Subject: Low load-carrying robot for our internal transport

We are the automation team of a packaging group. People still push cartons and small racks between lines and store, and we want a low mobile robot with a rising deck to take over. We will build about 25 a year for our own plants.

It carries 300 kg. Racks stand on the floor with their underside at 290 mm and 700 mm clear between the legs. The robot drives under, lifts the rack at least 15 mm clear within 10 seconds, and holds it there if power fails. A rack's centre of gravity is within 25 mm of the deck's middle and up to 400 mm above the deck. Cartons are loaded by hand, and up to 50 kg may land on one end first.

Aisles are 1.2 m wide and it must turn on the spot in them. We need 1.2 m/s, ramps of 5% and floor joints of 5 mm. It works an eight-hour shift, moving about half the time, in a dry hall with occasional drips (IP21). People share the aisles: it must stop for them driving either way and turning, and stop within 1.2 m with full load, on the ramp and without power too.

It charges at our existing 48 V docks. Their two sprung blades, 120 mm wide and 8 mm thick, project 25 mm at 56 and 85 mm above the floor.

Our service hoist lifts 200 kg, so the empty robot must stay below that. A fitter must be able to change a worn drive wheel from the side, with no more than one cover taken off.

Our own sheet-metal and machine shop will make it. There is no money for dies or moulds at this number, and two fitters do all the assembly. We expect a mid-priced machine: sound bought components, nothing exotic.

## Design

The rack sets the outside. With 290 mm under it I want the lowered deck at 260 mm, and 60 mm of stroke takes it to 320 mm. Between legs 700 mm apart, 600 mm over the bumpers leaves 50 mm a side. At 880 mm long, the rounded corners sweep a circle of 1,008 mm, which suits the aisle.

I plan on 166 kg empty, so 466 kg gross. On a 5% ramp with 2% rolling resistance that asks 466 × 9.81 × 0.07 = 320 N.

**Keeping weight on the driven wheels**

Turning on the spot calls for two driven wheels at mid-length, with casters at the corners. Six wheels on a rigid frame won't all touch a real floor, and the driven pair could be the ones to hang. Sprung drive wheels are the usual cure. But crossing a joint loaded takes about 1,600 N on the tyres, and the empty robot weighs only 1,630 N, so springs set for the load would nearly lift the empty robot off its casters.

I use a rocker on each side instead, with no spring. It carries the drive wheel at one end and the front caster at the other, and pivots 165 mm ahead of the axle. The rear casters are fixed to the frame. The weight then divides by levers: the pivots take 360/525 of the 440 kg above them and the wheels 145/310 of that. With the drives' own weight this makes about 1,580 N on the tyres, a third of the gross weight. A swing of 2.6° lets the wheel follow the floor (165 + 170/2) × tan 2.6° = 11 mm either way between the casters. The crest of a 5% ramp needs 335 × 0.05/2 = 8.4 mm.

The price is that the body can nod over the pivots. A 50 kg carton on the front edge acts 241 mm ahead of them, against some 140 kg of body 165 mm behind, so under a carton set down gently it stays down by nearly two to one. One that lands suddenly can act as twice its weight, 100 × 241 against 140 × 165, and the body may then nod until the rockers meet their buffers at 2.6°. With a rack at the brief's limits on the raised deck, the body lifts at 9.81 × (300 × 140 + 140 × 165)/(300 × 655 + 140 × 85) = 3.1 m/s². The motors' peak gives 3.3 at full load, before the gears' friction adds to it. That is too much, and part loads brake harder, so the service ramp is set to 2.2 m/s².

Each wheel has a 400 W, 48 V servo motor of 1.27 N m and a 15:1 planetary reducer. At 90% efficiency that is 17 N m, or 227 N at the 150 mm tyre: 453 N for the pair against 320 N. At 3,000 rpm it runs 1.57 m/s. A 5 mm joint under both front casters asks about 0.58 × 1,630 N = 950 N, and the peak torque gives 1,360 N.

Motor and reducer are 223 mm long. With the wheel outboard of the reducer's face, the two motors would meet on the centre line. So the reducer sits inside a hollow spindle, and two 75 × 95 mm bearings on the spindle carry the hub. The motors end 36 mm apart, and the tyre's middle lies 5.5 mm from the middle of the bearing pair, so the reducer's 14 mm shaft carries torque and hardly any side load.

**Lifting inside a 260 mm body**

Load and moving parts come to about 3.2 kN. A scissor lift folded to 10° would need 3.2/tan 10° = 18 kN of push and would fill the middle, where the battery belongs. I use four Tr 20 × 4 lead screws, turned together by one toothed belt, so the deck cannot rise skewed. A 200 W motor drives them through 8:1 and 2.5:1, which gives 150 rpm and 10 mm/s: six seconds for the stroke. With 31% efficiency in the screws and 90% before them, 0.64 N m lifts 5.6 kN. The lead angle of 4° locks itself, so the load stays up without power, brake or belt.

The screws hang from housings under the top plate. Their bronze nuts carry two 25.4 mm steel beams, and the beams carry four hardened 20 mm posts. The posts run in plain bushes, so side load stays off the nuts. Braking at 2.9 m/s² with the deck up puts 300 × 2.9/4 × 118.5/46 = 560 N on each upper bush, about 2 MPa. The deck is 12.7 mm aluminium and lies on the posts with play, so its sag, estimated at 3.6 mm at the ends, does not tilt them. A safety edge under its outline stops it on a hand.

**What 25 a year allows**

Without dies, the frame is laser-cut S235, bent, located mostly by tenons and welded. Holes that must line up across it are drilled after welding. The shell is a single sheet-steel strip, rolled at the corners. Ledges and rim have a bevel running round the corners, which a brake cannot fold, so they are routed from aluminium plate. Cups, guards and covers with awkward shapes are sintered nylon. Spindles, hubs and housings are turned C45. Motors, reducers, screws, casters, scanners and controls are bought.

**Power, people and cables**

The battery is 48 V, 40 Ah. Driving loaded takes about 160 W; half of that plus 90 W for brakes and controls is 170 W on average, or 1.4 kWh a shift out of 1.9. The dock's blades enter two slots, 133 × 12 mm, with nickel-plated copper behind them.

A laser scanner looks out of a slot at each end, and a safety controller switches its fields with speed and direction. The closed flanks hide a wedge on each side. Opening them would cost the walls that carry the stop buttons, so the wedges stay blind to the scanners, and I hold turns to 0.3 m/s at the corners. That alone spares nobody a blow: before release each flank must get a safety-rated presence sensor that stops the turn. It must not take a carried rack's legs for a person, so its place and field have to be worked out and tried on turns with and without a rack, and it costs money and room. Stop buttons and bumpers also drop two contactors in series and the wheel brakes.

The harness runs beside the battery, through lined windows in the bulkheads, with loops at the rockers. Rocker leads end at the motors, so a wheel change disturbs none.

**Assembly and service**

Units go on the base plate first, then the complete rockers, casters, control tray, shell and end trays. The jack is built on the top plate and lowered in as one piece; its motor plate and belt follow from above. Battery and jack drive lift out through a hatch, but the side panels, deck and belt guard must come off first; that is the poor side of the layout. For a wheel, the fitter jacks the robot up, takes off the side panel, drive cap and retainer, and draws the wheel through an arch with 7 mm to spare on each side. The retainer's screws also hold the gear motor, which meanwhile rests in the hollow spindle.

**Against the brief**

- Payload 300 kg: met by calculation for the lift, 3.2 kN against 5.6 kN, and for the casters. The rockers' strength isn't shown: the stress in their arms and the fatigue of their welded cheeks must be worked out before release. One rear caster may briefly take 2.6 kN, or 2,600/9.81 = 265 kg, a third more than a caster rated for 200 kg may carry, so all four are rated for 300 kg, at 100 mm overall height. The deck's sag is to be tested.
- Rack: met. 30 mm under it lowered; 30 mm of lift less about 4 mm of sag; 6 s; self-locking.
- Rack's centre of gravity: met, with the braking ramp limited; down a 5% ramp it counts as 2.2 + 0.49 = 2.7 m/s² against 3.1.
- 50 kg on one end: met for a carton set down. For one that lands hard, the blow on buffers and rear casters has still to be calculated, then tried.
- Turning in 1.2 m: met for the robot itself, 1,008 mm; a rack that overhangs it may sweep more. With 700 mm between its legs, one longer than √(1,200² − 700²) = 975 mm cannot turn there, so the racks' outside sizes must be asked of the buyer.
- Speed and ramp: met, 1.57 m/s forward, 1.2 m/s in reverse, and 453 N against 320 N.
- 5 mm joints: to be tested. The torque is there, but the tyres need a grip of nearly 0.6.
- Stopping within 1.2 m: to be tested. The motors' ramp takes 1.57²/(2 × 2.2) = 0.56 m. Without power the brakes give 2 × 2.5 × 15/0.075 = 1,000 N, so 0.57 m on the level and 0.74 m down the ramp, plus the brakes' delay. This too needs a grip of about 0.6, and nearly 0.8 in reverse with a high rack. Polyurethane cannot be counted on for 0.8, so the safety controller holds reverse to 1.2 m/s through the drivers' safely limited speed: delay apart, 466 × (1.2²/2.4 + 0.49) = 508 N then suffices down the ramp, half the brakes' force.
- Stopping for people: driving either way, to be tested. Turning, missed, because of the blind flanks.
- Eight hours: to be tested; the estimate above leaves about a quarter of the charge.
- IP21: to be tested. A rubber kerb and the belt guard protect the hatch.
- Dock: met in part. The contacts fit, at 56 and 85 mm and 19 mm behind the bumper's nose, with about 5 mm to spare at each end of a blade and 2 mm above and below; whether the robot docks that closely is to be tested. They also stay dead until a sensor finds a coded magnet, which each dock must be given.
- Mass: met, 166 kg against 200.
- Wheel change from the side: met, with one panel off.
- Mid price: not costed; bought parts and shop hours have to be priced first.
- Two fitters: not shown; their hours per robot and the weight of the jack as it is lowered in are still to be worked out.

One of the changes named above is not yet in the model: it lacks the flank sensors.

design.py (build123d, millimetres) builds the pieces and their assembly, and ends with product, the parts list, where each made piece names the folder of its shop programs. Its other words: bodies: what moves as one, the first standing still; joins: how the copies of a body hold; joints: a tree, each at 0 in the pose drawn; stops: copies that meet at the end of a range; couples: gears, screws, belts and cables; rolls: how it runs on the floor; cables: drawn only; order: each copy with the way it comes from, and how far; show: about six seconds of the product at work; along: threaded on before the wire is fixed; carries: the load of its use; yearly: how many are made in a year; spec: the ratings, loads, sizes and flows of such a product; drives: what moves each axis; tools: tool points with their payload. Part 1 of 4:

FILE: design.py
"""IGR-AMR load carrier for 300 kg: two drive wheels on rockers, four casters, and a deck on four lead screws. The front faces -y."""

import math
import re

from build123d import *


# ---- Stock sheet and plate
T_GUARD, T_PANEL, T_SHELL, T_TRAY, T_FLAT, T_WALL = 1.21, 1.52, 1.9, 3.04, 4.76, 6.35
T_PLATE, T_DECK, T_NUT, T_LEDGE, T_BAR, T_BEAM = 7.94, 9.53, 12.7, 15.88, 19.05, 25.4
CLEAR = {3: 3.4, 4: 4.5, 5: 5.5, 6: 6.6, 8: 9}  # clearance holes, ISO 273 medium
PITCH = {3: 0.5, 4: 0.7, 5: 0.8, 6: 1, 8: 1.25, 10: 1.5}
RUN_OUT, POINT, SUNK_HEAD = 2, 0.3, 2.24  # pitches drilled past a thread; a drill's point and a countersink, in diameters
CLINCH_HOLE, STANDOFF_D = 5.4, 4.2  # for self-clinching nuts M4 and standoffs M3
PANEL_HOLE, KEY_NOTCH, KEY_PLAY = 22.3, (3.2, 24.1), 0.2  # controls after IEC 60947-5-1; the notch: width, size over hole and notch
LEAD_IN, PILOT_PLAY, RING_PRESS = 0.5, 0.12, 0.04

# ---- Shell
BODY_W, BODY_L, CORNER_R = 576, 856, 63
SIDE_X, END_Y = BODY_W / 2, BODY_L / 2
CORNER_X, CORNER_Y = SIDE_X - CORNER_R, END_Y - CORNER_R
SKIRT_Z, RIM_Z = 22, 224
CASTER_H, LEDGE_POST_L, BULKHEAD_Y = 100, 50, 262  # the bulkheads' outer face
TRAY_Z = CASTER_H + T_PLATE
WALL_TOP = TRAY_Z + T_TRAY + LEDGE_POST_L
LEDGE_Z = WALL_TOP + T_LEDGE
PILLAR_Y, PILLAR_R, FLAP_GAP = BULKHEAD_Y + T_SHELL, 10, 2  # the flanks rise between the two scanner slots and fold in behind them
FLAP_SCREW = (160, 197)  # x and z at which each flap is screwed to its bulkhead
SHELL_GAP, LEDGE_GAP = 0.5, 0.8  # between the shell's edges and the ledges and rim over them; behind a ledge
LEDGE_HORN = 4  # a ledge's bevel runs on this far round the pillar
SEAM = 0.2  # butt weld in the middle of the rear
LENS_NOTCH = [(46, WALL_TOP), (35, 140), (15, 140), (9, 147)]  # (distance past the corner's curve, z)
LENS_T, LENS_LAP, LENS_Z = 3, 56, 132
WINDOW_Z, WINDOW_H, WINDOW_LEAN = 194, 50, 17  # the three windows lean forward by this much at their upper edge
WINDOW_Y, WINDOW_TIP = (57, 82, 222), 14
END_OPENING = (240, 39, 122)  # width, from z, to z
SIDE_OPENING = (110, 280, 58, 126)  # from y, to y, from z, to z
ARCH, ARCH_R = (164, 151), 70  # width and top of the arch through which a wheel comes off; jacked up, the tyre hangs 8.5 under it
TAB_Y, TAB_W, TAB_X, TAB_R = 168, 20, 274, 2  # feet of the shell

# ---- Panels and controls
END_PANEL = [(184, 38.5), (184, 68), (141, 141)]  # half outline, (x, z)
END_PANEL_SCREWS = [(96, 133), (177, 47)]
SIDE_PANEL = [(331, 25), (331, 70), (284, 153)]  # half outline, (y, z)
SIDE_PANEL_SCREWS = [(200, 143), (322, 48), (200, 37)]
PANEL_R, SCRIBE_Z, SCRIBE_W, SCRIBE_DEPTH = 16, 99, 0.15, 0.3
BADGE_Z, BADGE_D, BADGE_LENS_D, BADGE_H = 88, 86, 68, 3
INSERT_L, INSERT_Z, INSERT_OUT = 496, 152, -T_SHELL - T_PANEL  # its lower edge and its inner face
INSERT_STUDS = [(-69.5, WINDOW_Z), (69.5, WINDOW_Z), (-150, 161), (150, 161)]
INSERT_FLANGE, INSERT_R = (247, 314), 1.5  # its top edge is folded in under the rim, and holds the flank: to x, length
RECESS_W, RECESS_H, RECESS_DEPTH, RECESS_WALL, RECESS_FLANGE, RECESS_TAPER = 106, 45, 28, 3, 4.5, 8
RECESS_SPAN, RECESS_Z = (-84, 130), (163.5, 220)  # its flange
POCKET_Y, POCKET_DEPTH = (87, 122), 20  # pocket of the pendant socket
BUTTON_AT, BUTTON_D, PILOT_AT, PILOT_SIZE = (-141, 184), 19, (-146, 206), (22, 15)
SOCKET_HOLE = 12.2
BLOCK_W, BLOCK_Z, BLOCK_R, BLOCK_PROUD, BLOCK_EDGE_R = 145, (41, 98), 8, 2.5, 2  # charging block
BLOCK_FLANGE_W, BLOCK_FLANGE_TOP, BLOCK_STUDS = 206, 104, [(x, z) for x in (-95, 95) for z in (50, 95)]
CONTACT_Z, SLOT_SIZE, CONTACT_SIZE = (56, 85), (133, 12), (170, 16)
CONTACT_COVER_T, CONTACT_PLAY, TERMINAL_X, TERMINAL_WINDOW = 9, 0.3, 76, 13
LUG_T, LUG_L, LUG_H, WAVE_WASHER = 1, 11, 12, (5.3, 10, 0.5)
DOCK_AT, DOCK_HEAD, DOCK_L = (0, sum(CONTACT_Z) / 2), (10, 3), 20  # sensor for the dock's magnet
ISOLATOR_AT, INLET_AT, RELEASE_KEY_AT = (-70, 74), (-8, 74), (28, 74)  # on the rear panel
CUP_D, CUP_DEPTH, CUP_STUD_X = 46, 12, 34  # the isolator's knob lies sunk behind the bumper
CUP_SOCKET, CUP_PLAY = 12, 0.4  # depth of the square socket that keeps the isolator from turning
VENT_AT, VENT_SIZE, VENT_PITCH, VENTS = (80, 75), (56, 4), 9, 5
BUMPER_Z, BUMPER_H, BUMPER_PROUD, BUMPER_END, CAP_L, CAP_PROUD = 22, 16, 12, 347, 14, 6
BUMPER_WIRE, BUMPER_WIRE_D = (130, 35), 10  # hole for its lead and plug

# ---- Ledges, rim and deck
BEVEL, BEVEL_R = 11, 5
WELL_W, WELL_Y, WELL_R = 102, -413, 3.5
LEDGE_POSTS = [(-252, -281), (252, -281), (-148, -366), (148, -366)]
EYE_AT, EYE_SIZE, EYE_PITCH, EYE_THREAD, EYE_WIRE = (205, -292), (31, 20, 11), 25, 8, 9
AERIAL_AT, AERIAL_HOLE, AERIAL_L = (95, -290), 10.2, 24
RIM_PROUD, RIM_H, RIM_END_X = 1, 28, 124
RIM_TOP = RIM_Z + RIM_H
RIM_FLANGE_W, RIM_FLANGE_T, RIM_INSIDE_R = 20, 8, 7
RIM_LUG = (144, 398)  # the rim widens under the cover, out to this x and in to this y
RIM_SCREW_X = 254  # all are countersunk, so that nothing stands under the deck's safety edge
RIM_SCREWS = [(RIM_SCREW_X, y) for y in (-310, -170, 170, 310)] + [(200, -398), (200, 398)]
FLANK_SCREWS = [(RIM_SCREW_X, y) for y in (-145, -75, 75, 145)]  # into the window insert's flange
COVER_W, COVER_BACK_W, COVER_Y, COVER_R, COVER_SCREW, COVER_THREAD = 304, 280, 386, 4, (138, 410), 10
HEIGHT, MAT_T, DECK_T = 260, 2, T_NUT
DECK_W, DECK_L, DECK_R, DECK_GAP = 524, 812, 32, 2
DECK_Z = HEIGHT - MAT_T - DECK_T
# 300 kg sag the deck 3.6 at its ends or 2.2 in the middle at worst; it lies 6.3 over the rim's flange and 3 over the belt guard
DECK_POCKET, DECK_POCKET_DEPTH, DECK_POCKET_R = (382, 550), 3.2, 10  # over the belt guard
DECK_HOLE, DECK_SINK, DECK_FLOAT, DECK_CAP_H = 14.5, 24, 0.3, 12.5  # the deck rocks on its posts under four caps
HANDLE_AT, HANDLE_HOLE = (215, 60), 12  # threads M8 for two bow handles, by which the deck is lifted off
CARTON, CARTON_Y, CARTON_WALL, TAPE = (500, 260, 325), (-110, 150.5), 4, (48, 55, 0.3)  # tape: width, lap down the ends, thickness

# ---- Frame
BASE_Z, BASE_INSET = 30, 3  # top of the base plate
TOP_Z, TOP_INSET = RIM_Z - T_PLATE, 12  # underside of the top plate
BULKHEAD_W, BULKHEAD_WINDOW = 560, (220, 40, 73)  # window width, from z, to z
BULKHEAD_RELIEF = (272, 158)  # inside the shell's pillars: from x, from z
WINDOW_R, LINER_T, LINER_LAP = 10, 1.5, 4
ARM_SLOT = (41, 39)  # in the front bulkhead: width, from z
SHELF, SHELF_Z, SHELF_TENON, TIE_HOLES = (208, 50), 84, (60, 20), (6, 28, 7)  # its top; tenon: x, width; holes: diameter, pitch, number
TENON_X, TENON_W, TENON_PLAY = 80, 40, 0.2
WEB_X, WEB_L, WEB_FLANGE, WEB_SCREW_X, WEB_SCREW_PITCH, WALL_R = 240, 76, 39, 264, 44, 8
WEB_Y = BULKHEAD_Y - T_WALL - WEB_L / 2
WEB_TAIL = (92, 62, 190)  # of the front webs, beside the pivots: to y, its top there and at the web
WHEEL_NOTCH = (183, 148)  # from x, length
HATCH, HATCH_NOTCH = (330, 366), (40, 20)  # opening in the top plate, through which the battery and the jack's drive lift out
SCANNER_NOTCH, LID_LAP, LID_SCREWS = (116, 296), (18, 5), (67, 355)  # a scanner lifts out through the top plate: width, from y
RECESS_NOTCH = (INSERT_FLANGE[0] - 2, INSERT_FLANGE[1] + 6)  # from x, length
HOIST_AT = (215, 290)  # threads M10 for eye bolts
CASTER_X, CASTER_Y, CASTER_D, CASTER_TRAIL = 200, 335, 75, 25
CASTER_W, CASTER_CROWN, CASTER_BLADE, CASTER_TRACK = 18, 2, 6, 25  # twin wheels, which roll round the swivel and don't scrub
CASTER_PLATE, CASTER_PLATE_T, CASTER_PITCH, CASTER_WELL = 80, 4, 60, 140
BRIDGE_SPAN, BRIDGE_END, BRIDGE_R, BRIDGE_OPENING = 142, 385, 12, 86  # in front, the casters rise through the opening
LEG_Y, LEG_TENON = (BULKHEAD_Y + BRIDGE_END) / 2, (47, 14)  # middle of a leg; its tenons: from the middle, width
SHIELD, SHIELD_TOP, SHIELD_R = [(74, -51.5), (40, -74.5)], 107, 4  # half of its middle line, from the swivel

# ---- Wheel drives and their rockers
WHEEL_D, WHEEL_W, TRACK, HUB_D = 150, 44, 490, 126
TREAD_BOND = 0.04
AXLE_Z = WHEEL_D / 2
# The body stands on the pivots and the rear casters. With the pivots midway between axle and front swivel it stays down with 300 kg anywhere between the posts,
# or with a centred rack at the drives' peak torque; the tyres carry over a third of the weight, empty or loaded, and follow the floor 11 mm each way between the casters
PIVOT_Y, PIVOT_Z, SWING = -165, 65, 2.6
ARM_X = CASTER_X - T_BAR / 2
ARM_BOSS_R, ARM_ROOT, ARM_TAIL, ARM_NOSE = 52, (26, 108), (112, 70), (-236, 83)  # (y, z) of the upper edge: at the boss and at both ends
ARM_HUMP = (15, 92)  # half length and top over the pivot
ARM_SPOT_D, ARM_SPOT_W = 36, 18  # the bushes' flanges run on two spot faces: diameter, width across them
ARM_HOLE = (-100, 70)  # screws it to the mill's plate, and hangs it in the plating bath
CHEEK_NECK, CHEEK_CHIN = (-205, -252, 77), (-263, 49)  # from y, to y and top under the lift beam; where the lower edge turns up
CHEEK_HEAD = (138, 116, 33)  # top at the root and at the tip, reach past the swivel
CHEEK_THROAT, CHEEK_THROAT_R = (-285, 76), 8  # the edge behind the caster's plate; it rounds into the head clear of the pad's weld
CHEEK_X = (T_BAR + T_PLATE) / 2
PAD, PAD_TENON = 82, (20, 7.5)  # the caster's pad; a cheek's tenon in it: width, depth
PIN_D, PIN_PRESS, PIN_PLAY, PIN_L, PIN_GROOVE, PIN_TAPER = 20, 0.04, 0.06, 59, (18, 6.4), 1.5
BUSH_D, BUSH_L, BUSH_FLANGE, END_PLAY = 26, 20, (32, 3), 0.1  # ISO 4379; the play is set with a feeler gauge
PIVOT_T, PIVOT_L, PIVOT_TOP, PIVOT_SCREW_Y = 22, 62, 87, 22
DOWEL_D, DOWEL_L, DOWEL_FIT, DOWEL_GROOVE = 6, 16, 0.02, (6.06, 12)  # ISO 2338, tight in the base plate; the block's groove: width, depth
BUFFER_Y, BUFFER_D, BUFFER_H = (-221, 98), 25, 10
WHEEL_GUARD = (53, 79, 81.5)  # radii: round the spindle, inside and outside the drum
WHEEL_GUARD_T, WHEEL_GUARD_L, WHEEL_GUARD_Z, WHEEL_GUARD_SCREW = 3, 61, 42, 64
WHEEL_BEARING = (75, 95, 10)  # 6815-2RS, clearance C3 for the outer rings' press fit in the hub
SPINDLE_PILOT, SPINDLE_FLANGE, SPINDLE_SHOULDER, SPINDLE_PCD = (70, 5), (104, 10), (80, 10), 88
SPINDLE_BORE, SPINDLE_WALL, SEAT_PLAY = 61, 7.5, 0.02  # the standing inner rings slide on, g6
SHIM_D, SHIM_T, SHIM_STOCK = 72, 0.8, 0.91  # two rings may be 0.3 narrow together (ISO 492); the shim takes that up
HUB_LIP_D, CAP_T, CAP_PILOT, CAP_BOSS, CAP_PCD, CAP_THREAD = 90, 8, 4, (28, 20), 110, 11
RETAINER_HOLE, SPACER_BORE = 33, 89
FLANGE_X = ARM_X + T_BAR
BEARING_X = FLANGE_X + SPINDLE_FLANGE[1] + SPINDLE_SHOULDER[1]
RETAINER_X = BEARING_X + 2 * WHEEL_BEARING[2]
REDUCER_X = RETAINER_X - SHIM_T - SPINDLE_WALL
HUB_X = TRACK / 2 - WHEEL_W / 2

# ---- Servo motors and planetary reducers of the 60 mm frame (IEC 60072 flange: spigot 50, holes on 70, shaft 14)
FRAME_60, MOTOR_SPIGOT, MOTOR_PCD, MOTOR_FLANGE_T, SHAFT_D, MOTOR_SHAFT_L = 60, 50, 70, 8, 14, 30
BRAKE_L, ENCODER_L, WHEEL_MOTOR_L, JACK_MOTOR_L = 32, 24, 135, 102
WHEEL_BRAKE_D, WHEEL_DISC_D, JACK_DISC_D = 72, 54, 44  # the wheels' brakes stop the moving robot; the jack's only holds
REDUCER_SPIGOT, REDUCER_PCD, ADAPTER_L = 40, 52, 26
WHEEL_REDUCER, JACK_REDUCER, REDUCER_THREAD = 88, 70, 8  # lengths with two stages and with one
REDUCER_SHOULDER, REDUCER_SHAFT, REDUCER_KEY = 5, 35, (7.5, 32.5)  # from the face
WHEEL_RATIO, JACK_RATIO = 15, 8
SHAFT_KEY = (5, 9.3)  # DIN 6885: width, and the keyway's depth from the axis

# ---- Jack
STROKE, SCREW_X, SCREW_Y, POST_X = 60, 140, 224, 215
SCREW_D, LEAD, SCREW_THREAD_L, SCREW_SOCKET = 20, 4, 128, 8  # Tr 20 x 4, DIN 103: its lead angle of 4 degrees locks itself
JACK_BEARING = (15, 32, 18)  # 7002 pair
HOUSING_D, HOUSING_H, HOUSING_SPIGOT, HOUSING_PCD, HOUSING_LIP = 60, 18, (38, 7.7), 48, (27, 5)
CLIP_GROOVE = (33.7, 1.3)  # DIN 472, 32 x 1.2
JACK_BEARING_Z = TOP_Z - HOUSING_H + HOUSING_LIP[1]
NUT_D, NUT_L, NUT_FLANGE, NUT_PCD, NUT_PLAY, NUT_THREAD = 32, 44, (55, 12), 45, 1.5, 16
BEAM_W, BEAM_BOSS_D = 40, 58
POST_D, POST_PLAY, POST_L, POST_THREAD = 20, 0.06, 131, 18
BEAM_TOP = DECK_Z - POST_L
BEAM_Z = BEAM_TOP - T_BEAM
COLLAR_D, COLLAR_BORE, COLLAR_H = 30, 19.4, 4
OVERRUN = 1  # the buffers meet the sleeves this far past each end of the stroke
GUIDE_D, GUIDE_FLANGE, GUIDE_PCD = 30, (52, 6), 41
GUIDE_TOP, GUIDE_L = DECK_Z - COLLAR_H - OVERRUN, POST_L - STROKE - 2 * (COLLAR_H + OVERRUN)
GUIDE_BUSH_D, GUIDE_BUSH_L = 23, 15  # ISO 3547, one at each end of a sleeve: a stop with 300 kg on the raised deck puts 560 N, or 2 MPa, on the upper one
BELT_Z, BELT_W, BELT_T, BELT_PITCH, BELT_PLD = 226.5, 15, 1.7, 5, 0.57  # HTD 5M
SCREW_TEETH, MOTOR_TEETH, PULLEY_FLANGE_T, PULLEY_SEAT_Z = 50, 20, 1, 236
SCREW_KEY = (5, 9.8, 10)  # DIN 6885: width, keyway's depth from the axis, length
JACK_MOTOR_Y, IDLER_X, IDLER_Y, IDLER_D, IDLER_SLOT = -162, 38, -105, 40, 12
IDLER_BEARING, IDLER_PRESS = (12, 28, 8), 0.02  # 6001
IDLER_FOOT, IDLER_SHOULDER, IDLER_LIP_D, IDLER_HOLE, IDLER_BAR = (23, 9), (16, 13), 24, 8.4, (100, 24)
MOTOR_PLATE = [(72, -203), (72, -158), (54, -140), (54, -85)]  # half outline; its front end laps under the top plate
MOTOR_PLATE_Z, MOTOR_PLATE_SCREWS = TOP_Z - T_DECK, [(22, -193), (60, -193)]
LIMIT_X, LIMIT_Y, LIMIT_W, LIMIT_FOOT, LIMIT_R, LIMIT_L = -50, -196, 36, 28, 3, 35
LIMIT_Z, LIMIT_SLOT = [BEAM_Z, BEAM_TOP + STROKE], 6  # the beam's edges reach them at the ends of the stroke
GUARD, GUARD_Z, GUARD_R, GUARD_FOOT, GUARD_SCREWS = (373, 541), 244.3, 1.5, 19, (150, 282)  # inside sizes
KERB, KERB_SECTION, STRIP_R = (372, 540), (3, 4), 30  # keeps drips that pass the deck's edge out of the hatch
DECK_EDGE_INSET, DECK_EDGE_SECTION = 0.5, (6, 7)  # runs under the deck's whole outline, and stops it if it comes down on a hand
EDGE_LEAD, EDGE_LEAD_HOLE, EDGE_BUSH, EDGE_PLUG = (-225, 168), 15, (12, 19, 3), (10, 28)  # bush: bore, collar, its height; plug: diameter, length

# ---- Electrics
BATTERY, BATTERY_Y, BATTERY_PLAY, TRAY_LIP, TRAY_TABS = (310, 130, 173), 114, 0.5, 25, (60, 120)
GRIP_X, BATTERY_PLUG_AT, BATTERY_CAN_Z = 120, (42, 72), 107  # y and z on its right end
BATTERY_PLUG, PLUG_SUNK, PLUG_KEY, PLUG_GRIP, POLE_PITCH = (48, 16, 37), 9, 5, 0.04, 16  # two-pole battery connector 50 A
STRAP_W, STRAP_PITCH, STRAP_L, STRAP_POST_L = 25, 152, 170, 180
CONTROL_Z, CONTROL_TRAY = 150, (320, -65, 43)  # width, from y, to y
CONTROL_POSTS = [(-65, -56), (65, -56), (-153, 37), (153, 37)]
END_TRAY = (540, -415, -290, -267)  # width, front edge, rear edge in the middle and at the sides
TRAY_CUT_Y = -381  # it is cut out over the casters as far as this
SCANNER, SCANNER_Y, SCANNER_HOOD, SCANNER_PITCH = (100, 114, 63), -355, (64, 36, 19), 80  # hood: diameter, height, behind the middle
GRILLE_T, GRILLE_LEG, GRILLE_SLOT, GRILLE_SLOTS = 3, 10, (20, 4), 10
BOARD_T, IO_BOARD, IO_HOLES, IO_AT, IO_LIFT = 1.6, (80, 70), (72, 62), (-97, -375), 8
LAMP_R, LAMP_BACK, LAMP_HOLES, LAMP_LIFT = 42, 14, [(-8, 33), (33, -8)], 30
FOOT_L, FOOT_T, PLUG_L, PLUG_D = 11, 3, 6, 8
UP, DOWN, LEFT, RIGHT, FORE, AFT = (0, 0, 1), (0, 0, -1), (-1, 0, 0), (1, 0, 0), (0, -1, 0), (0, 1, 0)

# Cased units stand on two feet along their x: (length, width, height), and where each copy stands
DRIVER, CONTACTOR, BUSBAR, CONVERTER, FUSE = (110, 32, 70), (42, 40, 42), (110, 36, 30), (90, 60, 30), (60, 30, 25)
COMPUTER, SAFETY, STRIP, NETWORK, GYRO = (110, 80, 48), (86, 80, 48), (80, 24, 20), (90, 70, 28), (24, 26, 12)
PRECHARGE, CHOPPER, RELEASE, JUNCTION = (50, 30, 25), (76, 50, 40), (70, 44, 30), (36, 20, 26)
ON_TRAY = CONTROL_Z + T_TRAY
LENGTHWISE, FLIP = Rot(0, 0, 90), Rot(180, 0, 0)
DRIVERS_AT = [Pos(x, -116, BASE_Z) * LENGTHWISE for x in (146, -146, -88)]  # right wheel, left wheel, jack
CONTACTORS_AT = [Pos(x, y, BASE_Z) * LENGTHWISE for x, y in ((95, -150), (95, -85), (80, -330), (95, 312))]  # K1, K2, dock K3, inlet K4
CONVERTERS_AT = [Pos(x, -335, BASE_Z) * LENGTHWISE for x in (-85, -15)]  # 24 V, 12 V
BUSBAR_AT, GYRO_AT = Pos(0, -90, BASE_Z), Pos(0, 0, BASE_Z) * LENGTHWISE
FUSE_AT, NETWORK_AT = Pos(205, BATTERY_Y + BATTERY_PLUG_AT[0], BASE_Z), Pos(-80, 345, BASE_Z) * LENGTHWISE
PRECHARGE_AT, CHOPPER_AT, RELEASE_AT = Pos(38, -335, BASE_Z) * LENGTHWISE, Pos(-212, 150, BASE_Z), Pos(-10, 335, BASE_Z) * LENGTHWISE
COMPUTER_AT, SAFETY_AT, STRIP_AT = Pos(-80, 0, ON_TRAY), Pos(55, 0, ON_TRAY), Pos(130, -11, ON_TRAY) * LENGTHWISE
JUNCTION_AT = Pos(-273, 116, BASE_Z) * LENGTHWISE  # behind the left side panel
BATTERY_AT = Pos(0, BATTERY_Y, BASE_Z + T_TRAY)
ON_BASE = [*((DRIVER, at) for at in DRIVERS_AT), *((CONTACTOR, at) for at in CONTACTORS_AT), *((CONVERTER, at) for at in CONVERTERS_AT),
           (BUSBAR, BUSBAR_AT), (FUSE, FUSE_AT), (NETWORK, NETWORK_AT), (GYRO, GYRO_AT), (PRECHARGE, PRECHARGE_AT), (CHOPPER, CHOPPER_AT), (RELEASE, RELEASE_AT),
           (JUNCTION, JUNCTION_AT)]
ON_CONTROL_TRAY = [(COMPUTER, COMPUTER_AT), (SAFETY, SAFETY_AT), (STRIP, STRIP_AT)]


def top_sockets(size, names, pitch, rows=(0,)):
    """Sockets in rows on top of a unit: name -> (point, way out)."""
    names = names.split()
    count = math.ceil(len(names) / len(rows))
    return {name: (((k % count - (count - 1) / 2) * pitch, rows[k // count], size[2]), UP) for k, name in enumerate(names)}


def face_sockets(size, names, pitch, rows, way=FORE):
    """Sockets in rows on the front or the rear face of a unit."""
    return {name: ((x, way[1] * size[1] / 2, z), way) for name, ((x, z, _), _) in top_sockets(size, names, pitch, rows).items()}


DRIVER_SOCKETS = top_sockets(DRIVER, "motor supply safety low encoder can_in can_out high", 28, (-10, 10)) | top_sockets(DRIVER, "release", 0)
CONTACTOR_SOCKETS = top_sockets(CONTACTOR, "in coil out", 15)
BUSBAR_SOCKETS = top_sockets(BUSBAR, "conv24 conv12 jack precharge dock_minus charge k1 chopper left inlet_minus minus plus k2 right", 16, (-10, 10))
CONVERTER_SOCKETS = top_sockets(CONVERTER, "out in", 40)
FUSE_SOCKETS = {"in": ((20, 0, FUSE[2]), UP), "out": ((-15, FUSE[1] / 2, 14), AFT)}
PRECHARGE_SOCKETS, CHOPPER_SOCKETS = top_sockets(PRECHARGE, "coil power", 24), top_sockets(CHOPPER, "bus", 0)
RELEASE_SOCKETS = top_sockets(RELEASE, "right supply left key", 30, (-10, 10))
NETWORK_SOCKETS = top_sockets(NETWORK, "supply computer scanner aerial", 20)
GYRO_SOCKETS, JUNCTION_SOCKETS = top_sockets(GYRO, "data", 0), top_sockets(JUNCTION, "safety edge", 20)
COMPUTER_SOCKETS = face_sockets(COMPUTER, "can supply scanner gyro bus pendant2 battery network pendant1 safety", 20, (12, 37))
SAFETY_SOCKETS = face_sockets(SAFETY, "drive2 drive3 k3 k1 k2 drive1 supply stop2 start2 bumper2 scanner2 scanner1 bumper1 start1 stop1", 15, (12, 27, 42))
SAFETY_SOCKETS["edge"] = ((-SAFETY[0] / 2, 10, 27), LEFT)
SAFETY_SOCKETS |= top_sockets(SAFETY, "speed2 speed3 dock precharge computer speed1 key inlet", 20, (-20, 15))
STRIP_SOCKETS = top_sockets(STRIP, "supply safety bus network front pilot2 pilot1 rear", 20, (-5, 5)) | top_sockets(STRIP, "release", 0)
BATTERY_SOCKETS = {"data": ((BATTERY[0] / 2, BATTERY_PLUG_AT[0], BATTERY_CAN_Z), RIGHT)}
BATTERY_POLES = {name: ((BATTERY_PLUG[0], 0, z), RIGHT) for name, z in (("plus", -POLE_PITCH / 2), ("minus", POLE_PITCH / 2))}
SCANNER_SOCKETS = {"safety": ((SCANNER[0] / 2, 40, 25), RIGHT), "data": ((SCANNER[0] / 2, 20, 25), RIGHT)}
ISOLATOR_BODY = (44, 44, 36)
ISOLATOR_SOCKETS = {name: ((x, y, -RECESS_WALL - ISOLATOR_BODY[2]), DOWN)  # the battery's pole, and above it the chargers'
                    for name, x, y in (("in", -10, 0), ("out", 10, 0), ("inlet", -14, 14), ("dock", 0, 14), ("charge", 14, 14))}
IO_PLUGS = {"trunk": (0, 25), "lamp1": (-30, -12), "lamp2": (30, -12), "eye1": (-30, 10), "eye2": (30, 10)}  # JST XH, upright
IO_PLUG_H, LAMP_PLUG = 9, (5 - LAMP_BACK, 10, BOARD_T + 3)


# ---------------------------------------------------------------- patterns and features
def pair(x, y):
    return [(-x, y), (x, y)]


def mirrored(half):
    """A whole outline from its right half."""
    return [*half, *[(-x, y) for x, y in reversed(half)]]


def four(x, y):
    return pair(x, -y) + pair(x, y)


def both(points):
    return [p for x, y in points for p in pair(x, y)]


def ring(d, count, start=45, about=((0, 0),)):
    """Points on a bolt circle round each centre."""
    turns = [math.radians(start + 360 * k / count) for k in range(count)]
    return [(x + d / 2 * math.cos(t), y + d / 2 * math.sin(t)) for x, y in about for t in turns]


def spots(places):
    return [(at.position.X, at.position.Y) for at in places]


def feet(units):
    """Where the two screws of each cased unit go."""
    return [at * Pos(side * (size[0] + FOOT_L) / 2, 0, FOOT_T) for size, at in units for side in (-1, 1)]


def holes(points, d):
    """Round holes in the open sketch."""
    with Locations(*points):
        Circle(d / 2, mode=Mode.SUBTRACT)


def keyed_hole(point, turn=0, more=0):
    """A control's hole with its key notch, as a face. The notch points along y before the turn."""
    wide, over = (size + more for size in KEY_NOTCH)
    r = (PANEL_HOLE + more) / 2
    face = Face(Wire.make_circle(r)) + outline([(-wide / 2, 0), (wide / 2, 0), (wide / 2, over - r), (-wide / 2, over - r)])
    return Pos(point) * Rot(0, 0, turn) * face


def span(x0, x1, y0, y1, r=0, mode=Mode.ADD):
    """A rectangle between two x and two y, in the open sketch."""
    with Locations(((x0 + x1) / 2, (y0 + y1) / 2)):
        if r:
            RectangleRounded(abs(x1 - x0), abs(y1 - y0), r, mode=mode)
        else:
            Rectangle(abs(x1 - x0), abs(y1 - y0), mode=mode)


def outline(points, radii=0):
    """A face through the points, with one radius for all corners or one for each."""
    radii = radii if isinstance(radii, list) else [radii] * len(points)
    face = Face(Wire.make_polygon(points))
    for point, r in zip(points, radii):
        if r:
            face = face.fillet_2d(r, [face.vertices().sort_by_distance((*point, 0))[0]])
    return face if face.normal_at().Z > 0 else -face


def strip(points, t, r):
    """The section of bent sheet: its middle line runs through the points, r is the inside radius."""
    with BuildSketch() as section:
        with BuildLine():
            FilletPolyline(*points, radius=r + t / 2)
        trace(line_width=t)
    return section.sketch


def plan(inset=0):
    """The body's outline from above, moved in."""
    RectangleRounded(BODY_W - 2 * inset, BODY_L - 2 * inset, CORNER_R - inset)


def turned(profile):
    """Revolves a half section of (diameter, z) about z. A third number is a chamfer on that corner."""
    points = []
    for k, (d, z, *cut) in enumerate(profile):
        here = Vector(d / 2, z)
        near = [Vector(q[0] / 2, q[1]) for q in (profile[k - 1], profile[(k + 1) % len(profile)])]
        points += [here + (q - here).normalized() * cut[0] for q in near] if cut else [here]
    revolve(Plane.XZ * Face(Wire.make_polygon(points)), Axis.Z)


def rod(d, z0, z1, mode=Mode.ADD):
    with Locations((0, 0, (z0 + z1) / 2)):
        Cylinder(d / 2, abs(z1 - z0), mode=mode)


def block(x, y, z0, z1, r=0, mode=Mode.ADD):
    face = outline([(-x / 2, -y / 2), (x / 2, -y / 2), (x / 2, y / 2), (-x / 2, y / 2)], r)
    extrude(Pos(0, 0, min(z0, z1)) * face, abs(z1 - z0), mode=mode)


def drilled(at, d, depth):
    """A blind hole with the point of its tap drill; at: its mouth, with z pointing out."""
    core = d - PITCH[d]
    with Locations(at):
        Cylinder(d / 2, depth, align=(Align.CENTER, Align.CENTER, Align.MAX), mode=Mode.SUBTRACT)
        Cylinder(core / 2, depth + RUN_OUT * PITCH[d], align=(Align.CENTER, Align.CENTER, Align.MAX), mode=Mode.SUBTRACT)
        with Locations((0, 0, -depth - RUN_OUT * PITCH[d])):
            Cone(0, core / 2, POINT * core, align=(Align.CENTER, Align.CENTER, Align.MAX), mode=Mode.SUBTRACT)


def countersunk(points, z, d):
    """Holes for ISO 10642 screws, from the face at z."""
    with Locations(*[(x, y, z) for x, y in points]):
        CounterSinkHole(CLEAR[d] / 2, SUNK_HEAD * d / 2, counter_sink_angle=90)


def mortises(points, x, y):
    """Slots for tenons of that size, in the open sketch."""
    with Locations(*points):
        Rectangle(x + 2 * TENON_PLAY, y + 2 * TENON_PLAY, mode=Mode.SUBTRACT)


def tenons(points, x, y):
    """Tenons that stand in the base plate."""
    with Locations(*[(*point, BASE_Z) for point in points]):
        Box(x, y, T_WALL, align=(Align.CENTER, Align.CENTER, Align.MAX))


ENDS = [Rot(0, 0, 0), Rot(0, 0, 180)]  # front, rear
SIDES = [1, -1]  # right, left
CORNERS = [Pos(x * CORNER_X, y * CORNER_Y) * Rot(0, 0, turn) for x, y, turn in ((-1, -1, 180), (1, -1, 270), (1, 1, 0), (-1, 1, 90))]
SCREWS, POSTS = four(SCREW_X, SCREW_Y), four(POST_X, SCREW_Y)


def on_end(end, out=0):
    """x and z of an end as x and y, with z outward from the shell."""
    return end * Plane.XZ.offset(END_Y + out).location


def on_side(side, y, z, out=0):
    """A place on a flank, with z outward from the shell."""
    return Pos(side * (SIDE_X + out), y, z) * Rot(0, 90 * side, 0)


def side_sheet(side, out, t):
    """y and z of a flank as x and y, for a flat sheet whose inner face is that far out."""
    return Plane.YZ.offset(SIDE_X + out if side > 0 else -SIDE_X - out - t).location


def leaning(y0, y1, height=WINDOW_H):
    """The corners of a leaning window, as (y, z)."""
    lean, low, high = WINDOW_LEAN * height / WINDOW_H, WINDOW_Z - height / 2, WINDOW_Z + height / 2
    return [(y0 + lean, low), (y1 + lean, low), (y1 - lean, high), (y0 - lean, high)]


def pocket_outline():
    (a, b, c, d), y = leaning(*POCKET_Y, RECESS_H), POCKET_Y[1]
    return [a, (y, b[1]), (y, c[1]), d]


# ---------------------------------------------------------------- shell and covers
FLAPS_AT = [on_end(end, PILLAR_Y - END_Y) * Pos(point) for end in ENDS for point in pair(*FLAP_SCREW)]


def make_shell():
    """One strip, rolled at the four corners and welded at the rear."""
    inner, fold, mid = SIDE_X - T_SHELL, PILLAR_R + T_SHELL, T_SHELL / 2
    with BuildPart() as shell:
        with BuildSketch(Plane.XY.offset(SKIRT_Z)):
            plan()
            RectangleRounded(2 * inner, BODY_L - 2 * T_SHELL, CORNER_R - T_SHELL, mode=Mode.SUBTRACT)
            span(-SEAM / 2, SEAM / 2, 0, BODY_L, mode=Mode.SUBTRACT)
        extrude(amount=WALL_TOP - SHELL_GAP - SKIRT_Z)
        # flanks, and the flaps that close the backs of the scanner slots
        with BuildSketch(Plane.XY.offset(WALL_TOP - SHELL_GAP)):
            with Locations(*pair(SIDE_X - mid, 0)):
                Rectangle(T_SHELL, 2 * (PILLAR_Y - fold - FLAP_GAP))
        extrude(amount=FLAP_GAP + SHELL_GAP)
        for side in SIDES:
            flaps = [(side * x, y) for x, y in ((1, mid - PILLAR_Y), (SIDE_X - mid, mid - PILLAR_Y), (SIDE_X - mid, PILLAR_Y - mid), (1, PILLAR_Y - mid))]
            extrude(Pos(0, 0, WALL_TOP + FLAP_GAP) * strip(flaps, T_SHELL, PILLAR_R), RIM_Z - SHELL_GAP - WALL_TOP - FLAP_GAP, dir=UP)
        block(BODY_W - 2 * TOP_INSET + 2, BODY_L, TOP_Z - 1, RIM_Z, mode=Mode.SUBTRACT)
        # notches for the corner lamps
        with BuildSketch(Plane.YZ):
            for way in (-1, 1):
                add(outline([(way * (CORNER_Y - d), z) for d, z in [*LENS_NOTCH, (0, LENS_NOTCH[-1][1]), (0, WALL_TOP)]]))
        extrude(amount=SIDE_X, both=True, mode=Mode.SUBTRACT)
        with BuildSketch(Plane.XZ):
            for way in (-1, 1):
                add(outline([(way * (CORNER_X - d), z) for d, z in [*LENS_NOTCH, (0, LENS_NOTCH[-1][1]), (0, WALL_TOP)]]))
        extrude(amount=END_Y, both=True, mode=Mode.SUBTRACT)
        for corner in CORNERS:
            with Locations(corner * Pos(0, 0, LENS_NOTCH[-1][1])):
                Box(CORNER_R, CORNER_R, WALL_TOP, align=Align.MIN, mode=Mode.SUBTRACT)
        # windows and service openings of the flanks
        with BuildSketch(Plane.YZ):
            add(outline(leaning(-WINDOW_Y[0], WINDOW_Y[0]), 1.5))
            front = leaning(-WINDOW_Y[2], -WINDOW_Y[1])
            front = [*front[:3], (front[3][0] + WINDOW_TIP, front[3][1]), (front[3][0] + WINDOW_TIP / 2, front[3][1] - WINDOW_TIP)]
            add(outline(front, [4, 1.5, 1.5, 8, 10]))
            add(outline([(-y, 2 * WINDOW_Z - z) for y, z in front], [4, 1.5, 1.5, 8, 10]))
            span(-ARCH[0] / 2, ARCH[0] / 2, -ARCH_R, ARCH[1], ARCH_R)
            for way in (-1, 1):
                span(way * SIDE_OPENING[0], way * SIDE_OPENING[1], *SIDE_OPENING[2:], 12)
                span(way * TAB_Y - TAB_W / 2 - T_SHELL, way * TAB_Y + TAB_W / 2 + T_SHELL, 0, BASE_Z + 2 * T_SHELL + TAB_R)
            with Locations(*both(SIDE_PANEL_SCREWS)):
                Circle(CLINCH_HOLE / 2)
            with Locations(*INSERT_STUDS):
                Circle(4 / 2)
        extrude(amount=SIDE_X, both=True, mode=Mode.SUBTRACT)
        # service openings of the ends
        with BuildSketch(Plane.XZ):
            span(-END_OPENING[0] / 2, END_OPENING[0] / 2, *END_OPENING[1:], 6)
            with Locations(*both(END_PANEL_SCREWS)):
                Circle(CLINCH_HOLE / 2)
        extrude(amount=END_Y, both=True, mode=Mode.SUBTRACT)
        with Locations(*[on_end(end) * Pos(*BUMPER_WIRE) for end in ENDS]):
            Hole(BUMPER_WIRE_D / 2, T_SHELL)
        with Locations(*FLAPS_AT):  # a size larger, for the welded frame's scatter
            Hole(CLEAR[6] / 2, T_SHELL)
        # feet
        for x, y in four(1, TAB_Y):
            foot = [(x * (SIDE_X - mid), BASE_Z + 2 * T_SHELL + TAB_R), (x * (SIDE_X - mid), BASE_Z + mid), (x * (TAB_X - 8), BASE_Z + mid)]
            extrude(Plane.XZ.offset(-y) * strip(foot, T_SHELL, TAB_R), TAB_W / 2, both=True)
        with Locations(*[(x, y, BASE_Z + T_SHELL) for x, y in four(TAB_X, TAB_Y)]):
            Hole(CLEAR[6] / 2, T_SHELL)
    return shell.part


def panel_outline(half):
    return outline(mirrored(half), [2, PANEL_R, PANEL_R, PANEL_R, PANEL_R, 2])


def scribe_lines():
    """The seam line across the front panel, from the charging block out to each edge."""
    (x0, z0), (x1, z1) = END_PANEL[1:]
    edge = x0 + (x1 - x0) * (SCRIBE_Z - z0) / (z1 - z0)
    return [((way * BLOCK_W / 2, SCRIBE_Z), (way * (edge - 1), SCRIBE_Z)) for way in (-1, 1)]


def make_front_panel():
    with BuildPart() as panel:
        with BuildSketch():
            add(panel_outline(END_PANEL))
            span(-BLOCK_W / 2 - 0.5, BLOCK_W / 2 + 0.5, 0, BLOCK_Z[1] + 0.5, BLOCK_R + 0.5, Mode.SUBTRACT)
            holes(both(END_PANEL_SCREWS), CLEAR[4])
            holes(BLOCK_STUDS, 4)
        extrude(amount=T_PANEL)
        with BuildSketch(Plane.XY.offset(T_PANEL)):
            for a, b in scribe_lines():
                span(a[0], b[0], SCRIBE_Z - SCRIBE_W / 2, SCRIBE_Z + SCRIBE_W / 2)
        extrude(amount=-SCRIBE_DEPTH, mode=Mode.SUBTRACT)
    return panel.part


CUP_STUDS = [(ISOLATOR_AT[0] + x, ISOLATOR_AT[1]) for x in (-CUP_STUD_X, CUP_STUD_X)]


def make_rear_panel():
    with BuildPart() as panel:
        with BuildSketch():
            add(panel_outline(END_PANEL))
            holes(both(END_PANEL_SCREWS), CLEAR[4])
            holes([ISOLATOR_AT], CUP_D)
            holes(CUP_STUDS, 4)
            add([keyed_hole(point) for point in (INLET_AT, RELEASE_KEY_AT)], mode=Mode.SUBTRACT)
            with Locations(VENT_AT), GridLocations(0, VENT_PITCH, 1, VENTS):
                SlotOverall(*VENT_SIZE, mode=Mode.SUBTRACT)
        extrude(amount=T_PANEL)
    return panel.part


def make_isolator_cup():
    """Two studs hold it, and its square socket holds the isolator's body against the knob's torque. The origin lies on the inner face of the rear panel."""
    floor, socket = T_PANEL - CUP_DEPTH, ISOLATOR_BODY[0] + CUP_PLAY
    back = floor - RECESS_WALL
    with BuildPart() as cup:
        with BuildSketch():
            RectangleRounded(2 * CUP_STUD_X + 16, CUP_D + 2 * RECESS_WALL + 6, 10)
            holes(pair(CUP_STUD_X, 0), CLEAR[4])
        extrude(amount=-RECESS_FLANGE)
        block(CUP_D + 2 * RECESS_WALL, CUP_D + 2 * RECESS_WALL, back - CUP_SOCKET, 0, 7)
        block(socket, socket, back - CUP_SOCKET, back, 3, Mode.SUBTRACT)
        chamfer(cup.faces().sort_by(Axis.Z)[0].inner_wires()[0].edges(), 1)
        rod(CUP_D, floor, 0, Mode.SUBTRACT)
        rod(PANEL_HOLE + 0.2, back, 0, Mode.SUBTRACT)
    return cup.part


def make_side_panel():
    with BuildPart() as panel:
        with BuildSketch():
            add(panel_outline(SIDE_PANEL))
            holes(both(SIDE_PANEL_SCREWS), CLEAR[4])
        extrude(amount=T_PANEL)
    return panel.part


def make_badge_bezel():
    with BuildPart() as bezel:
        turned([(BADGE_LENS_D + 0.4, 0), (BADGE_D, 0), (BADGE_D, BADGE_H, 1.5), (BADGE_LENS_D + 0.4, BADGE_H, LEAD_IN)])
    return bezel.part


def make_badge_lens():
    with BuildPart() as lens:
        rod(BADGE_LENS_D, 0, BADGE_H)
    return lens.part


def window_insert(side):
    """The white sheet behind the three windows of a flank. Its flange is screwed to the rim, and takes a blow on the stop button or the flank."""
    (to_x, length), mid, inner = INSERT_FLANGE, T_PANEL / 2, SIDE_X + INSERT_OUT
    fold = RIM_Z - T_PANEL - INSERT_R
    with BuildPart() as insert:
        with BuildSketch():
            span(-INSERT_L / 2, INSERT_L / 2, INSERT_Z, fold, 3)
            add(outline(leaning(-RECESS_W / 2, RECESS_W / 2, RECESS_H), 1.5), mode=Mode.SUBTRACT)
            add(outline(pocket_outline(), 1.5), mode=Mode.SUBTRACT)
            holes(INSERT_STUDS, CLEAR[4])
            holes([BUTTON_AT], BUTTON_D + 0.3)
            holes([PILOT_AT], 8.2)
        extrude(amount=T_PANEL)
        extrude(Plane.YZ * strip([(fold - T_PANEL, mid), (RIM_Z - mid, mid), (RIM_Z - mid, to_x - inner)], T_PANEL, INSERT_R), length / 2, both=True)
        with Locations(*[Pos(y, RIM_Z, x - inner) * Rot(-90, 0, 0) for x, y in FLANK_SCREWS]):
            Hole(CLINCH_HOLE / 2, T_PANEL)
        if side < 0:
            mirror(about=Plane.XY.offset(mid), mode=Mode.REPLACE)
    return insert.part


def make_right_window_insert():
    return window_insert(1)


def make_left_window_insert():
    return window_insert(-1)


def recess(side):
    """The cup of the stop button and the pocket of the pendant socket, on one flange. x runs aft on the right flank."""
    def flipped(points):
        return [(side * y, z) for y, z in points]

    mouth, pocket = flipped(leaning(-RECESS_W / 2, RECESS_W / 2, RECESS_H)), flipped(pocket_outline())
    floor = flipped(leaning(-RECESS_W / 2 + RECESS_TAPER, RECESS_W / 2 - RECESS_TAPER, RECESS_H))
    with BuildPart() as cup:
        with BuildSketch():
            span(*(side * y for y in RECESS_SPAN), *RECESS_Z, 3)
        extrude(amount=-RECESS_FLANGE)
        loft([Face(outline(mouth).outer_wire().offset_2d(RECESS_WALL)),
              Pos(0, 0, -RECESS_DEPTH - RECESS_WALL) * Face(outline(floor).outer_wire().offset_2d(RECESS_WALL))], ruled=True)
        extrude(Face(outline(pocket).outer_wire().offset_2d(RECESS_WALL)), POCKET_DEPTH + RECESS_WALL, dir=DOWN)
        loft([outline(mouth), Pos(0, 0, -RECESS_DEPTH) * outline(floor)], ruled=True, mode=Mode.SUBTRACT)
        extrude(outline(pocket), POCKET_DEPTH, dir=DOWN, mode=Mode.SUBTRACT)
        with BuildSketch():
            add(keyed_hole((0, WINDOW_Z), -90 * side, 0.2))
            for point, d in ((PENDANT_AT, SOCKET_HOLE + 0.2), *((stud, CLEAR[4]) for stud in INSERT_STUDS[:2])):
                with Locations(*flipped([point])):
                    Circle(d / 2)
        extrude(amount=-2 * RECESS_DEPTH, mode=Mode.SUBTRACT)
    return cup.part


PENDANT_AT = (sum(POCKET_Y) / 2, WINDOW_Z)


def make_right_recess():
    return recess(1)


def make_left_recess():
    return recess(-1)


def make_corner_lens():
    """Opal strip, formed hot, round the whole of a corner's curve and on past both its ends."""
    mid = CORNER_R - T_SHELL - LENS_T / 2
    with BuildPart() as lens:
        extrude(strip([(mid, -LENS_LAP), (mid, mid), (-LENS_LAP, mid)], LENS_T, mid - LENS_T / 2), WALL_TOP - SHELL_GAP - LENS_Z, dir=UP)
    return lens.part


def block_flange():
    with BuildSketch() as flange:
        span(-BLOCK_FLANGE_W / 2, BLOCK_FLANGE_W / 2, BLOCK_Z[0], BLOCK_FLANGE_TOP, 4)
        holes(BLOCK_STUDS, CLEAR[4])
    return flange.sketch


def make_charging_block():
    """Lies behind the front panel, with its raised face in the panel's notch."""
    with BuildPart() as body:
        extrude(block_flange(), BLOCK_PROUD - T_DECK)
        extrude(outline([(-BLOCK_W / 2, BLOCK_Z[0]), (BLOCK_W / 2, BLOCK_Z[0]), (BLOCK_W / 2, BLOCK_Z[1]), (-BLOCK_W / 2, BLOCK_Z[1])], [3, 3, BLOCK_R, BLOCK_R]), BLOCK_PROUD)
        with BuildSketch():
            with Locations(*[(0, z) for z in CONTACT_Z]):
                SlotOverall(*SLOT_SIZE)
        extrude(amount=T_DECK, both=True, mode=Mode.SUBTRACT)
        fillet(body.faces().sort_by(Axis.Z)[-1].edges(), BLOCK_EDGE_R)
    return body.part


def make_charging_contact():
    """Its terminal is a stud, clinched in from the face where the block covers it."""
    with BuildPart() as contact:
        with BuildSketch():
            RectangleRounded(*CONTACT_SIZE, 3)
            holes([(TERMINAL_X, 0)], 5)
        extrude(amount=T_TRAY)
    return contact.part


def make_contact_cover():
    """Shuts the two contacts in against the block, and takes the dock's push. The origin lies on the block's back."""
    with BuildPart() as cover:
        extrude(block_flange(), -CONTACT_COVER_T)
        with BuildSketch():
            with Locations(*[(0, z) for z in CONTACT_Z]):
                RectangleRounded(*(size + 2 * CONTACT_PLAY for size in CONTACT_SIZE), 3)
        extrude(amount=-T_TRAY, mode=Mode.SUBTRACT)
        with BuildSketch():
            with Locations(*[(TERMINAL_X - LUG_L / 2, z) for z in CONTACT_Z]):
                SlotCenterToCenter(LUG_L, TERMINAL_WINDOW)
        extrude(amount=-CONTACT_COVER_T, mode=Mode.SUBTRACT)
        with Locations(DOCK_AT):
            CounterBoreHole(8.4 / 2, DOCK_HEAD[0] / 2 + 0.2, DOCK_HEAD[1] + 0.2)
    return cover.part

def make_bumper():
    """A safety edge with a round nose, whose moulded ends run down to the caps."""
    with BuildPart() as bumper:
        with BuildLine() as path:
            FilletPolyline((SIDE_X, -BUMPER_END), (SIDE_X, -END_Y), (-SIDE_X, -END_Y), (-SIDE_X, -BUMPER_END), radius=CORNER_R)
        nose = BUMPER_H / 2 - 0.5
        with BuildSketch(Plane.XZ.offset(BUMPER_END)):
            add(outline([(SIDE_X, 0), (SIDE_X + BUMPER_PROUD, 0), (SIDE_X + BUMPER_PROUD, BUMPER_H), (SIDE_X, BUMPER_H)], [0, nose, nose, 0]))
        sweep(path=path.wire())
        with BuildSketch():
            for side in SIDES:
                add(outline([(side * (SIDE_X + out), -y) for out, y in ((CAP_PROUD, BUMPER_END), (BUMPER_PROUD + 1, CORNER_Y), (BUMPER_PROUD + 1, BUMPER_END))]))
        extrude(amount=BUMPER_H, mode=Mode.SUBTRACT)
    return bumper.part


def make_bumper_cap():
    """Shields the end of a safety edge. z points away from the shell."""
    with BuildPart() as cap:
        block(BUMPER_H, CAP_L, 0, CAP_PROUD)
        fillet(cap.edges().filter_by(Axis.Y).group_by(Axis.Z)[-1], 3)
    return cap.part


def bevelled(part, top):
    """The soft-edged bevel round the top of a ledge or the rim."""
    chamfer(part.faces().sort_by(Axis.Z)[-1].outer_wire().edges(), BEVEL)
    fillet([e for e in part.edges() if any(abs(e.bounding_box().min.Z - z) + abs(e.bounding_box().max.Z - z) < 1e-3 for z in (top, top - BEVEL))], BEVEL_R)


def make_ledge():
    """The floor of a scanner slot. The scanner's well is open at the back, so that the ledge slides out."""
    with BuildPart() as ledge:
        with BuildSketch():
            plan()
        extrude(amount=T_LEDGE)
        bevelled(ledge, T_LEDGE)
        split(bisect_by=Plane.XZ.offset(PILLAR_Y - LEDGE_HORN))
        with BuildSketch():
            RectangleRounded(BODY_W + 2 * LEDGE_GAP, 2 * (PILLAR_Y + LEDGE_GAP), PILLAR_R + T_SHELL + LEDGE_GAP)
            span(-WELL_W / 2, WELL_W / 2, WELL_Y, 0, WELL_R)
            for points, d in ((pair(*EYE_AT), EYE_WIRE), ([AERIAL_AT], AERIAL_HOLE)):
                with Locations(*points):
                    Circle(d / 2)
        extrude(amount=T_LEDGE, mode=Mode.SUBTRACT)
        countersunk(LEDGE_POSTS, T_LEDGE, 6)
        for x, y in eye_screws():
            drilled(Pos(x, y, T_LEDGE), 3, EYE_THREAD)
    return ledge.part


def eye_screws():
    return [(x + dx, y + 6) for x, y in pair(*EYE_AT) for dx in (-EYE_PITCH / 2, EYE_PITCH / 2)]


def rim_opening():
    """The rim's inside, which the deck fills; it narrows at the two lugs under the covers."""
    x, y, (lug_x, lug_y) = DECK_W / 2 + DECK_GAP, DECK_L / 2 + DECK_GAP, RIM_LUG
    half = [(0, lug_y), (lug_x, lug_y), (lug_x + y - lug_y, y), (x, y)]
    radii = [0, 3, RIM_INSIDE_R, DECK_R + DECK_GAP]
    return outline([*[(a, -b) for a, b in half], *reversed(half)], [*radii, *reversed(radii)])


def make_rim_half():
    """The right half; the gaps to the left one lie under the covers."""
    with BuildPart() as rim:
        with BuildSketch():
            plan(-RIM_PROUD)
        extrude(amount=RIM_H)
        bevelled(rim, RIM_H)
        split(bisect_by=Plane.YZ.offset(RIM_END_X))
        extrude(Pos(0, 0, RIM_FLANGE_T) * rim_opening(), RIM_H, mode=Mode.SUBTRACT)
        with BuildSketch():
            RectangleRounded(DECK_W + 2 * (DECK_GAP - RIM_FLANGE_W), DECK_L + 2 * (DECK_GAP - RIM_FLANGE_W), DECK_R + DECK_GAP - RIM_FLANGE_W)
        extrude(amount=RIM_H, mode=Mode.SUBTRACT)
        countersunk(RIM_SCREWS, RIM_FLANGE_T, 6)
        countersunk(FLANK_SCREWS, RIM_FLANGE_T, 4)
        for way in (-1, 1):
            drilled(Pos(COVER_SCREW[0], way * COVER_SCREW[1], RIM_H), 4, COVER_THREAD)
    return rim.part


def make_rim_cover():
    """Folded over the gap between the rim halves."""
    mid = T_PANEL / 2
    front, top, bevel = END_Y + RIM_PROUD + mid, RIM_H + mid, BEVEL + mid * (1 - math.tan(math.pi / 8))
    with BuildPart() as cover:
        section = strip([(-front, 0), (-front, top - bevel), (-front + bevel, top), (-COVER_Y, top)], T_PANEL, COVER_R)
        extrude(Plane.YZ * section, COVER_W / 2, both=True)
        with BuildSketch():
            add(outline(cover_outline(0, END_Y + BEVEL), [0, 3, 4, 4, 3, 0]))
            holes(pair(COVER_SCREW[0], -COVER_SCREW[1]), CLEAR[4])
        extrude(amount=2 * RIM_H, mode=Mode.INTERSECT)
    return cover.part


def cover_outline(gap, reach):
    return mirrored([(COVER_W / 2 + gap, -reach), (COVER_W / 2 + gap, -DECK_L / 2), (COVER_BACK_W / 2 + gap, gap - COVER_Y)])


def deck_outline():
    """Notched round the two covers."""
    notch = cover_outline(DECK_GAP + 1, 0)[1:-1]
    front = [(DECK_W / 2, -DECK_L / 2), *notch, (-DECK_W / 2, -DECK_L / 2)]
    return outline([*front, *[(-x, -y) for x, y in front]], 2 * [DECK_R, 4, 6, 6, 4, DECK_R])


def make_deck_plate():
    with BuildPart() as plate:
        with BuildSketch():
            add(deck_outline())
            holes(four(*HANDLE_AT), 8)
        extrude(amount=DECK_T)
        block(*DECK_POCKET, 0, DECK_POCKET_DEPTH, DECK_POCKET_R, Mode.SUBTRACT)
        with Locations(*[(x, y, DECK_T) for x, y in POSTS]):
            CounterSinkHole(DECK_HOLE / 2, DECK_SINK / 2, counter_sink_angle=90)
    return plate.part


def make_deck_cap():
    """Screwed fast to a post, it holds the deck down with play, so that the deck's sag doesn't bend the post in its bushes."""
    spigot, cone = DECK_HOLE - 2 * DECK_FLOAT, DECK_T - (DECK_SINK - DECK_HOLE) / 2
    rim = spigot + 2 * (DECK_CAP_H - LEAD_IN - cone)
    with BuildPart() as cap:
        turned([(0, 0), (spigot, 0, LEAD_IN), (spigot, cone), (rim, DECK_CAP_H - LEAD_IN), (rim, DECK_CAP_H), (0, DECK_CAP_H)])
        countersunk([(0, 0)], DECK_CAP_H, 8)
    return cap.part


def make_deck_mat():
    with BuildPart() as mat:
        with BuildSketch():
            add(deck_outline())
            holes(POSTS, DECK_SINK)  # the deck's caps come out through these
            holes(four(*HANDLE_AT), HANDLE_HOLE)
        extrude(amount=MAT_T)
    return mat.part


def make_carton():
    with BuildPart() as carton:
        block(*CARTON[:2], 0, CARTON[2])
        fillet(carton.edges(), 3)
        with BuildSketch(Plane.XZ):
            span(-CARTON[0] / 2 - TAPE[2], CARTON[0] / 2 + TAPE[2], CARTON[2] - TAPE[1], CARTON[2] + TAPE[2], 3)
        extrude(amount=TAPE[0] / 2, both=True)
        block(CARTON[0] - 2 * CARTON_WALL, CARTON[1] - 2 * CARTON_WALL, CARTON_WALL, CARTON[2] - CARTON_WALL, mode=Mode.SUBTRACT)
    return carton.part


# ---------------------------------------------------------------- welded frame
PIVOT_X = [CASTER_X + way * (ARM_SPOT_W / 2 + END_PLAY + BUSH_FLANGE[1] + PIVOT_T / 2) for way in (-1, 1)]  # middles of a pair of blocks
PIVOT_SCREWS, DOWELS = both([(x, PIVOT_Y + way * PIVOT_SCREW_Y) for x in PIVOT_X for way in (-1, 1)]), both([(x, PIVOT_Y) for x in PIVOT_X])
BUFFERS = [(side * CASTER_X, y) for side in SIDES for y in BUFFER_Y]
STRAP_POSTS = [(0, BATTERY_Y + way * STRAP_PITCH / 2) for way in (-1, 1)]
WEB_SCREWS = [(x, y + dy) for x, y in four(WEB_SCREW_X, WEB_Y) for dy in (-WEB_SCREW_PITCH / 2, WEB_SCREW_PITCH / 2)]
BRIDGE_POSTS = both([(x - CASTER_X, y + CASTER_Y) for x, y in LEDGE_POSTS if x > 0])  # for both hands, so that one bridge fits both rear corners
CASTER_SCREWS = four(CASTER_PITCH / 2, CASTER_PITCH / 2)
SUPPORT_POSTS = [(abs(x) - CASTER_X, y + LEG_Y) for x, y in LEDGE_POSTS if x > CASTER_X]
SUPPORT_POSTS += [(x, -y) for x, y in SUPPORT_POSTS]  # so that one support fits both sides of both casters
NUT_SCREWS = [(x, y) for x, y in ring(NUT_PCD, 6, 30) if abs(x) > 1]
REDUCER_SCREWS, IDLERS = ring(REDUCER_PCD, 4, about=[(0, JACK_MOTOR_Y)]), pair(IDLER_X, IDLER_Y)
LIMIT_SCREWS = [(LIMIT_X + dx, LIMIT_Y + LIMIT_FOOT - 9) for dx in (-11, 11)]


def make_base_plate():
    with BuildPart() as plate:
        with BuildSketch():
            plan(BASE_INSET)
            holes(four(CASTER_X, CASTER_Y), CASTER_WELL)
            for side in SIDES:
                span(side * WHEEL_NOTCH[0], side * BODY_W, -WHEEL_NOTCH[1] / 2, WHEEL_NOTCH[1] / 2, 10, Mode.SUBTRACT)
            mortises(four(TENON_X, BULKHEAD_Y - T_WALL / 2), TENON_W, T_WALL)
            mortises(four(WEB_X + T_WALL / 2, WEB_Y), T_WALL, TENON_W)
            for side in SIDES:
                mortises(pair(CASTER_X + side * (BRIDGE_SPAN + T_PLATE) / 2, LEG_Y - LEG_TENON[0]), T_PLATE, LEG_TENON[1])
                mortises(both([(CASTER_X + side * (BRIDGE_SPAN + T_WALL) / 2, way * LEG_TENON[0] - LEG_Y) for way in (-1, 1)]), T_WALL, LEG_TENON[1])
            holes(PIVOT_SCREWS, 8)
            holes(DOWELS, DOWEL_D - DOWEL_FIT)
            holes(four(TAB_X, TAB_Y) + BUFFERS + STRAP_POSTS, 6)
            holes(CONTROL_POSTS, 5)
            holes(spots(feet(ON_BASE)), 4)
        extrude(amount=T_PLATE)
    return plate.part
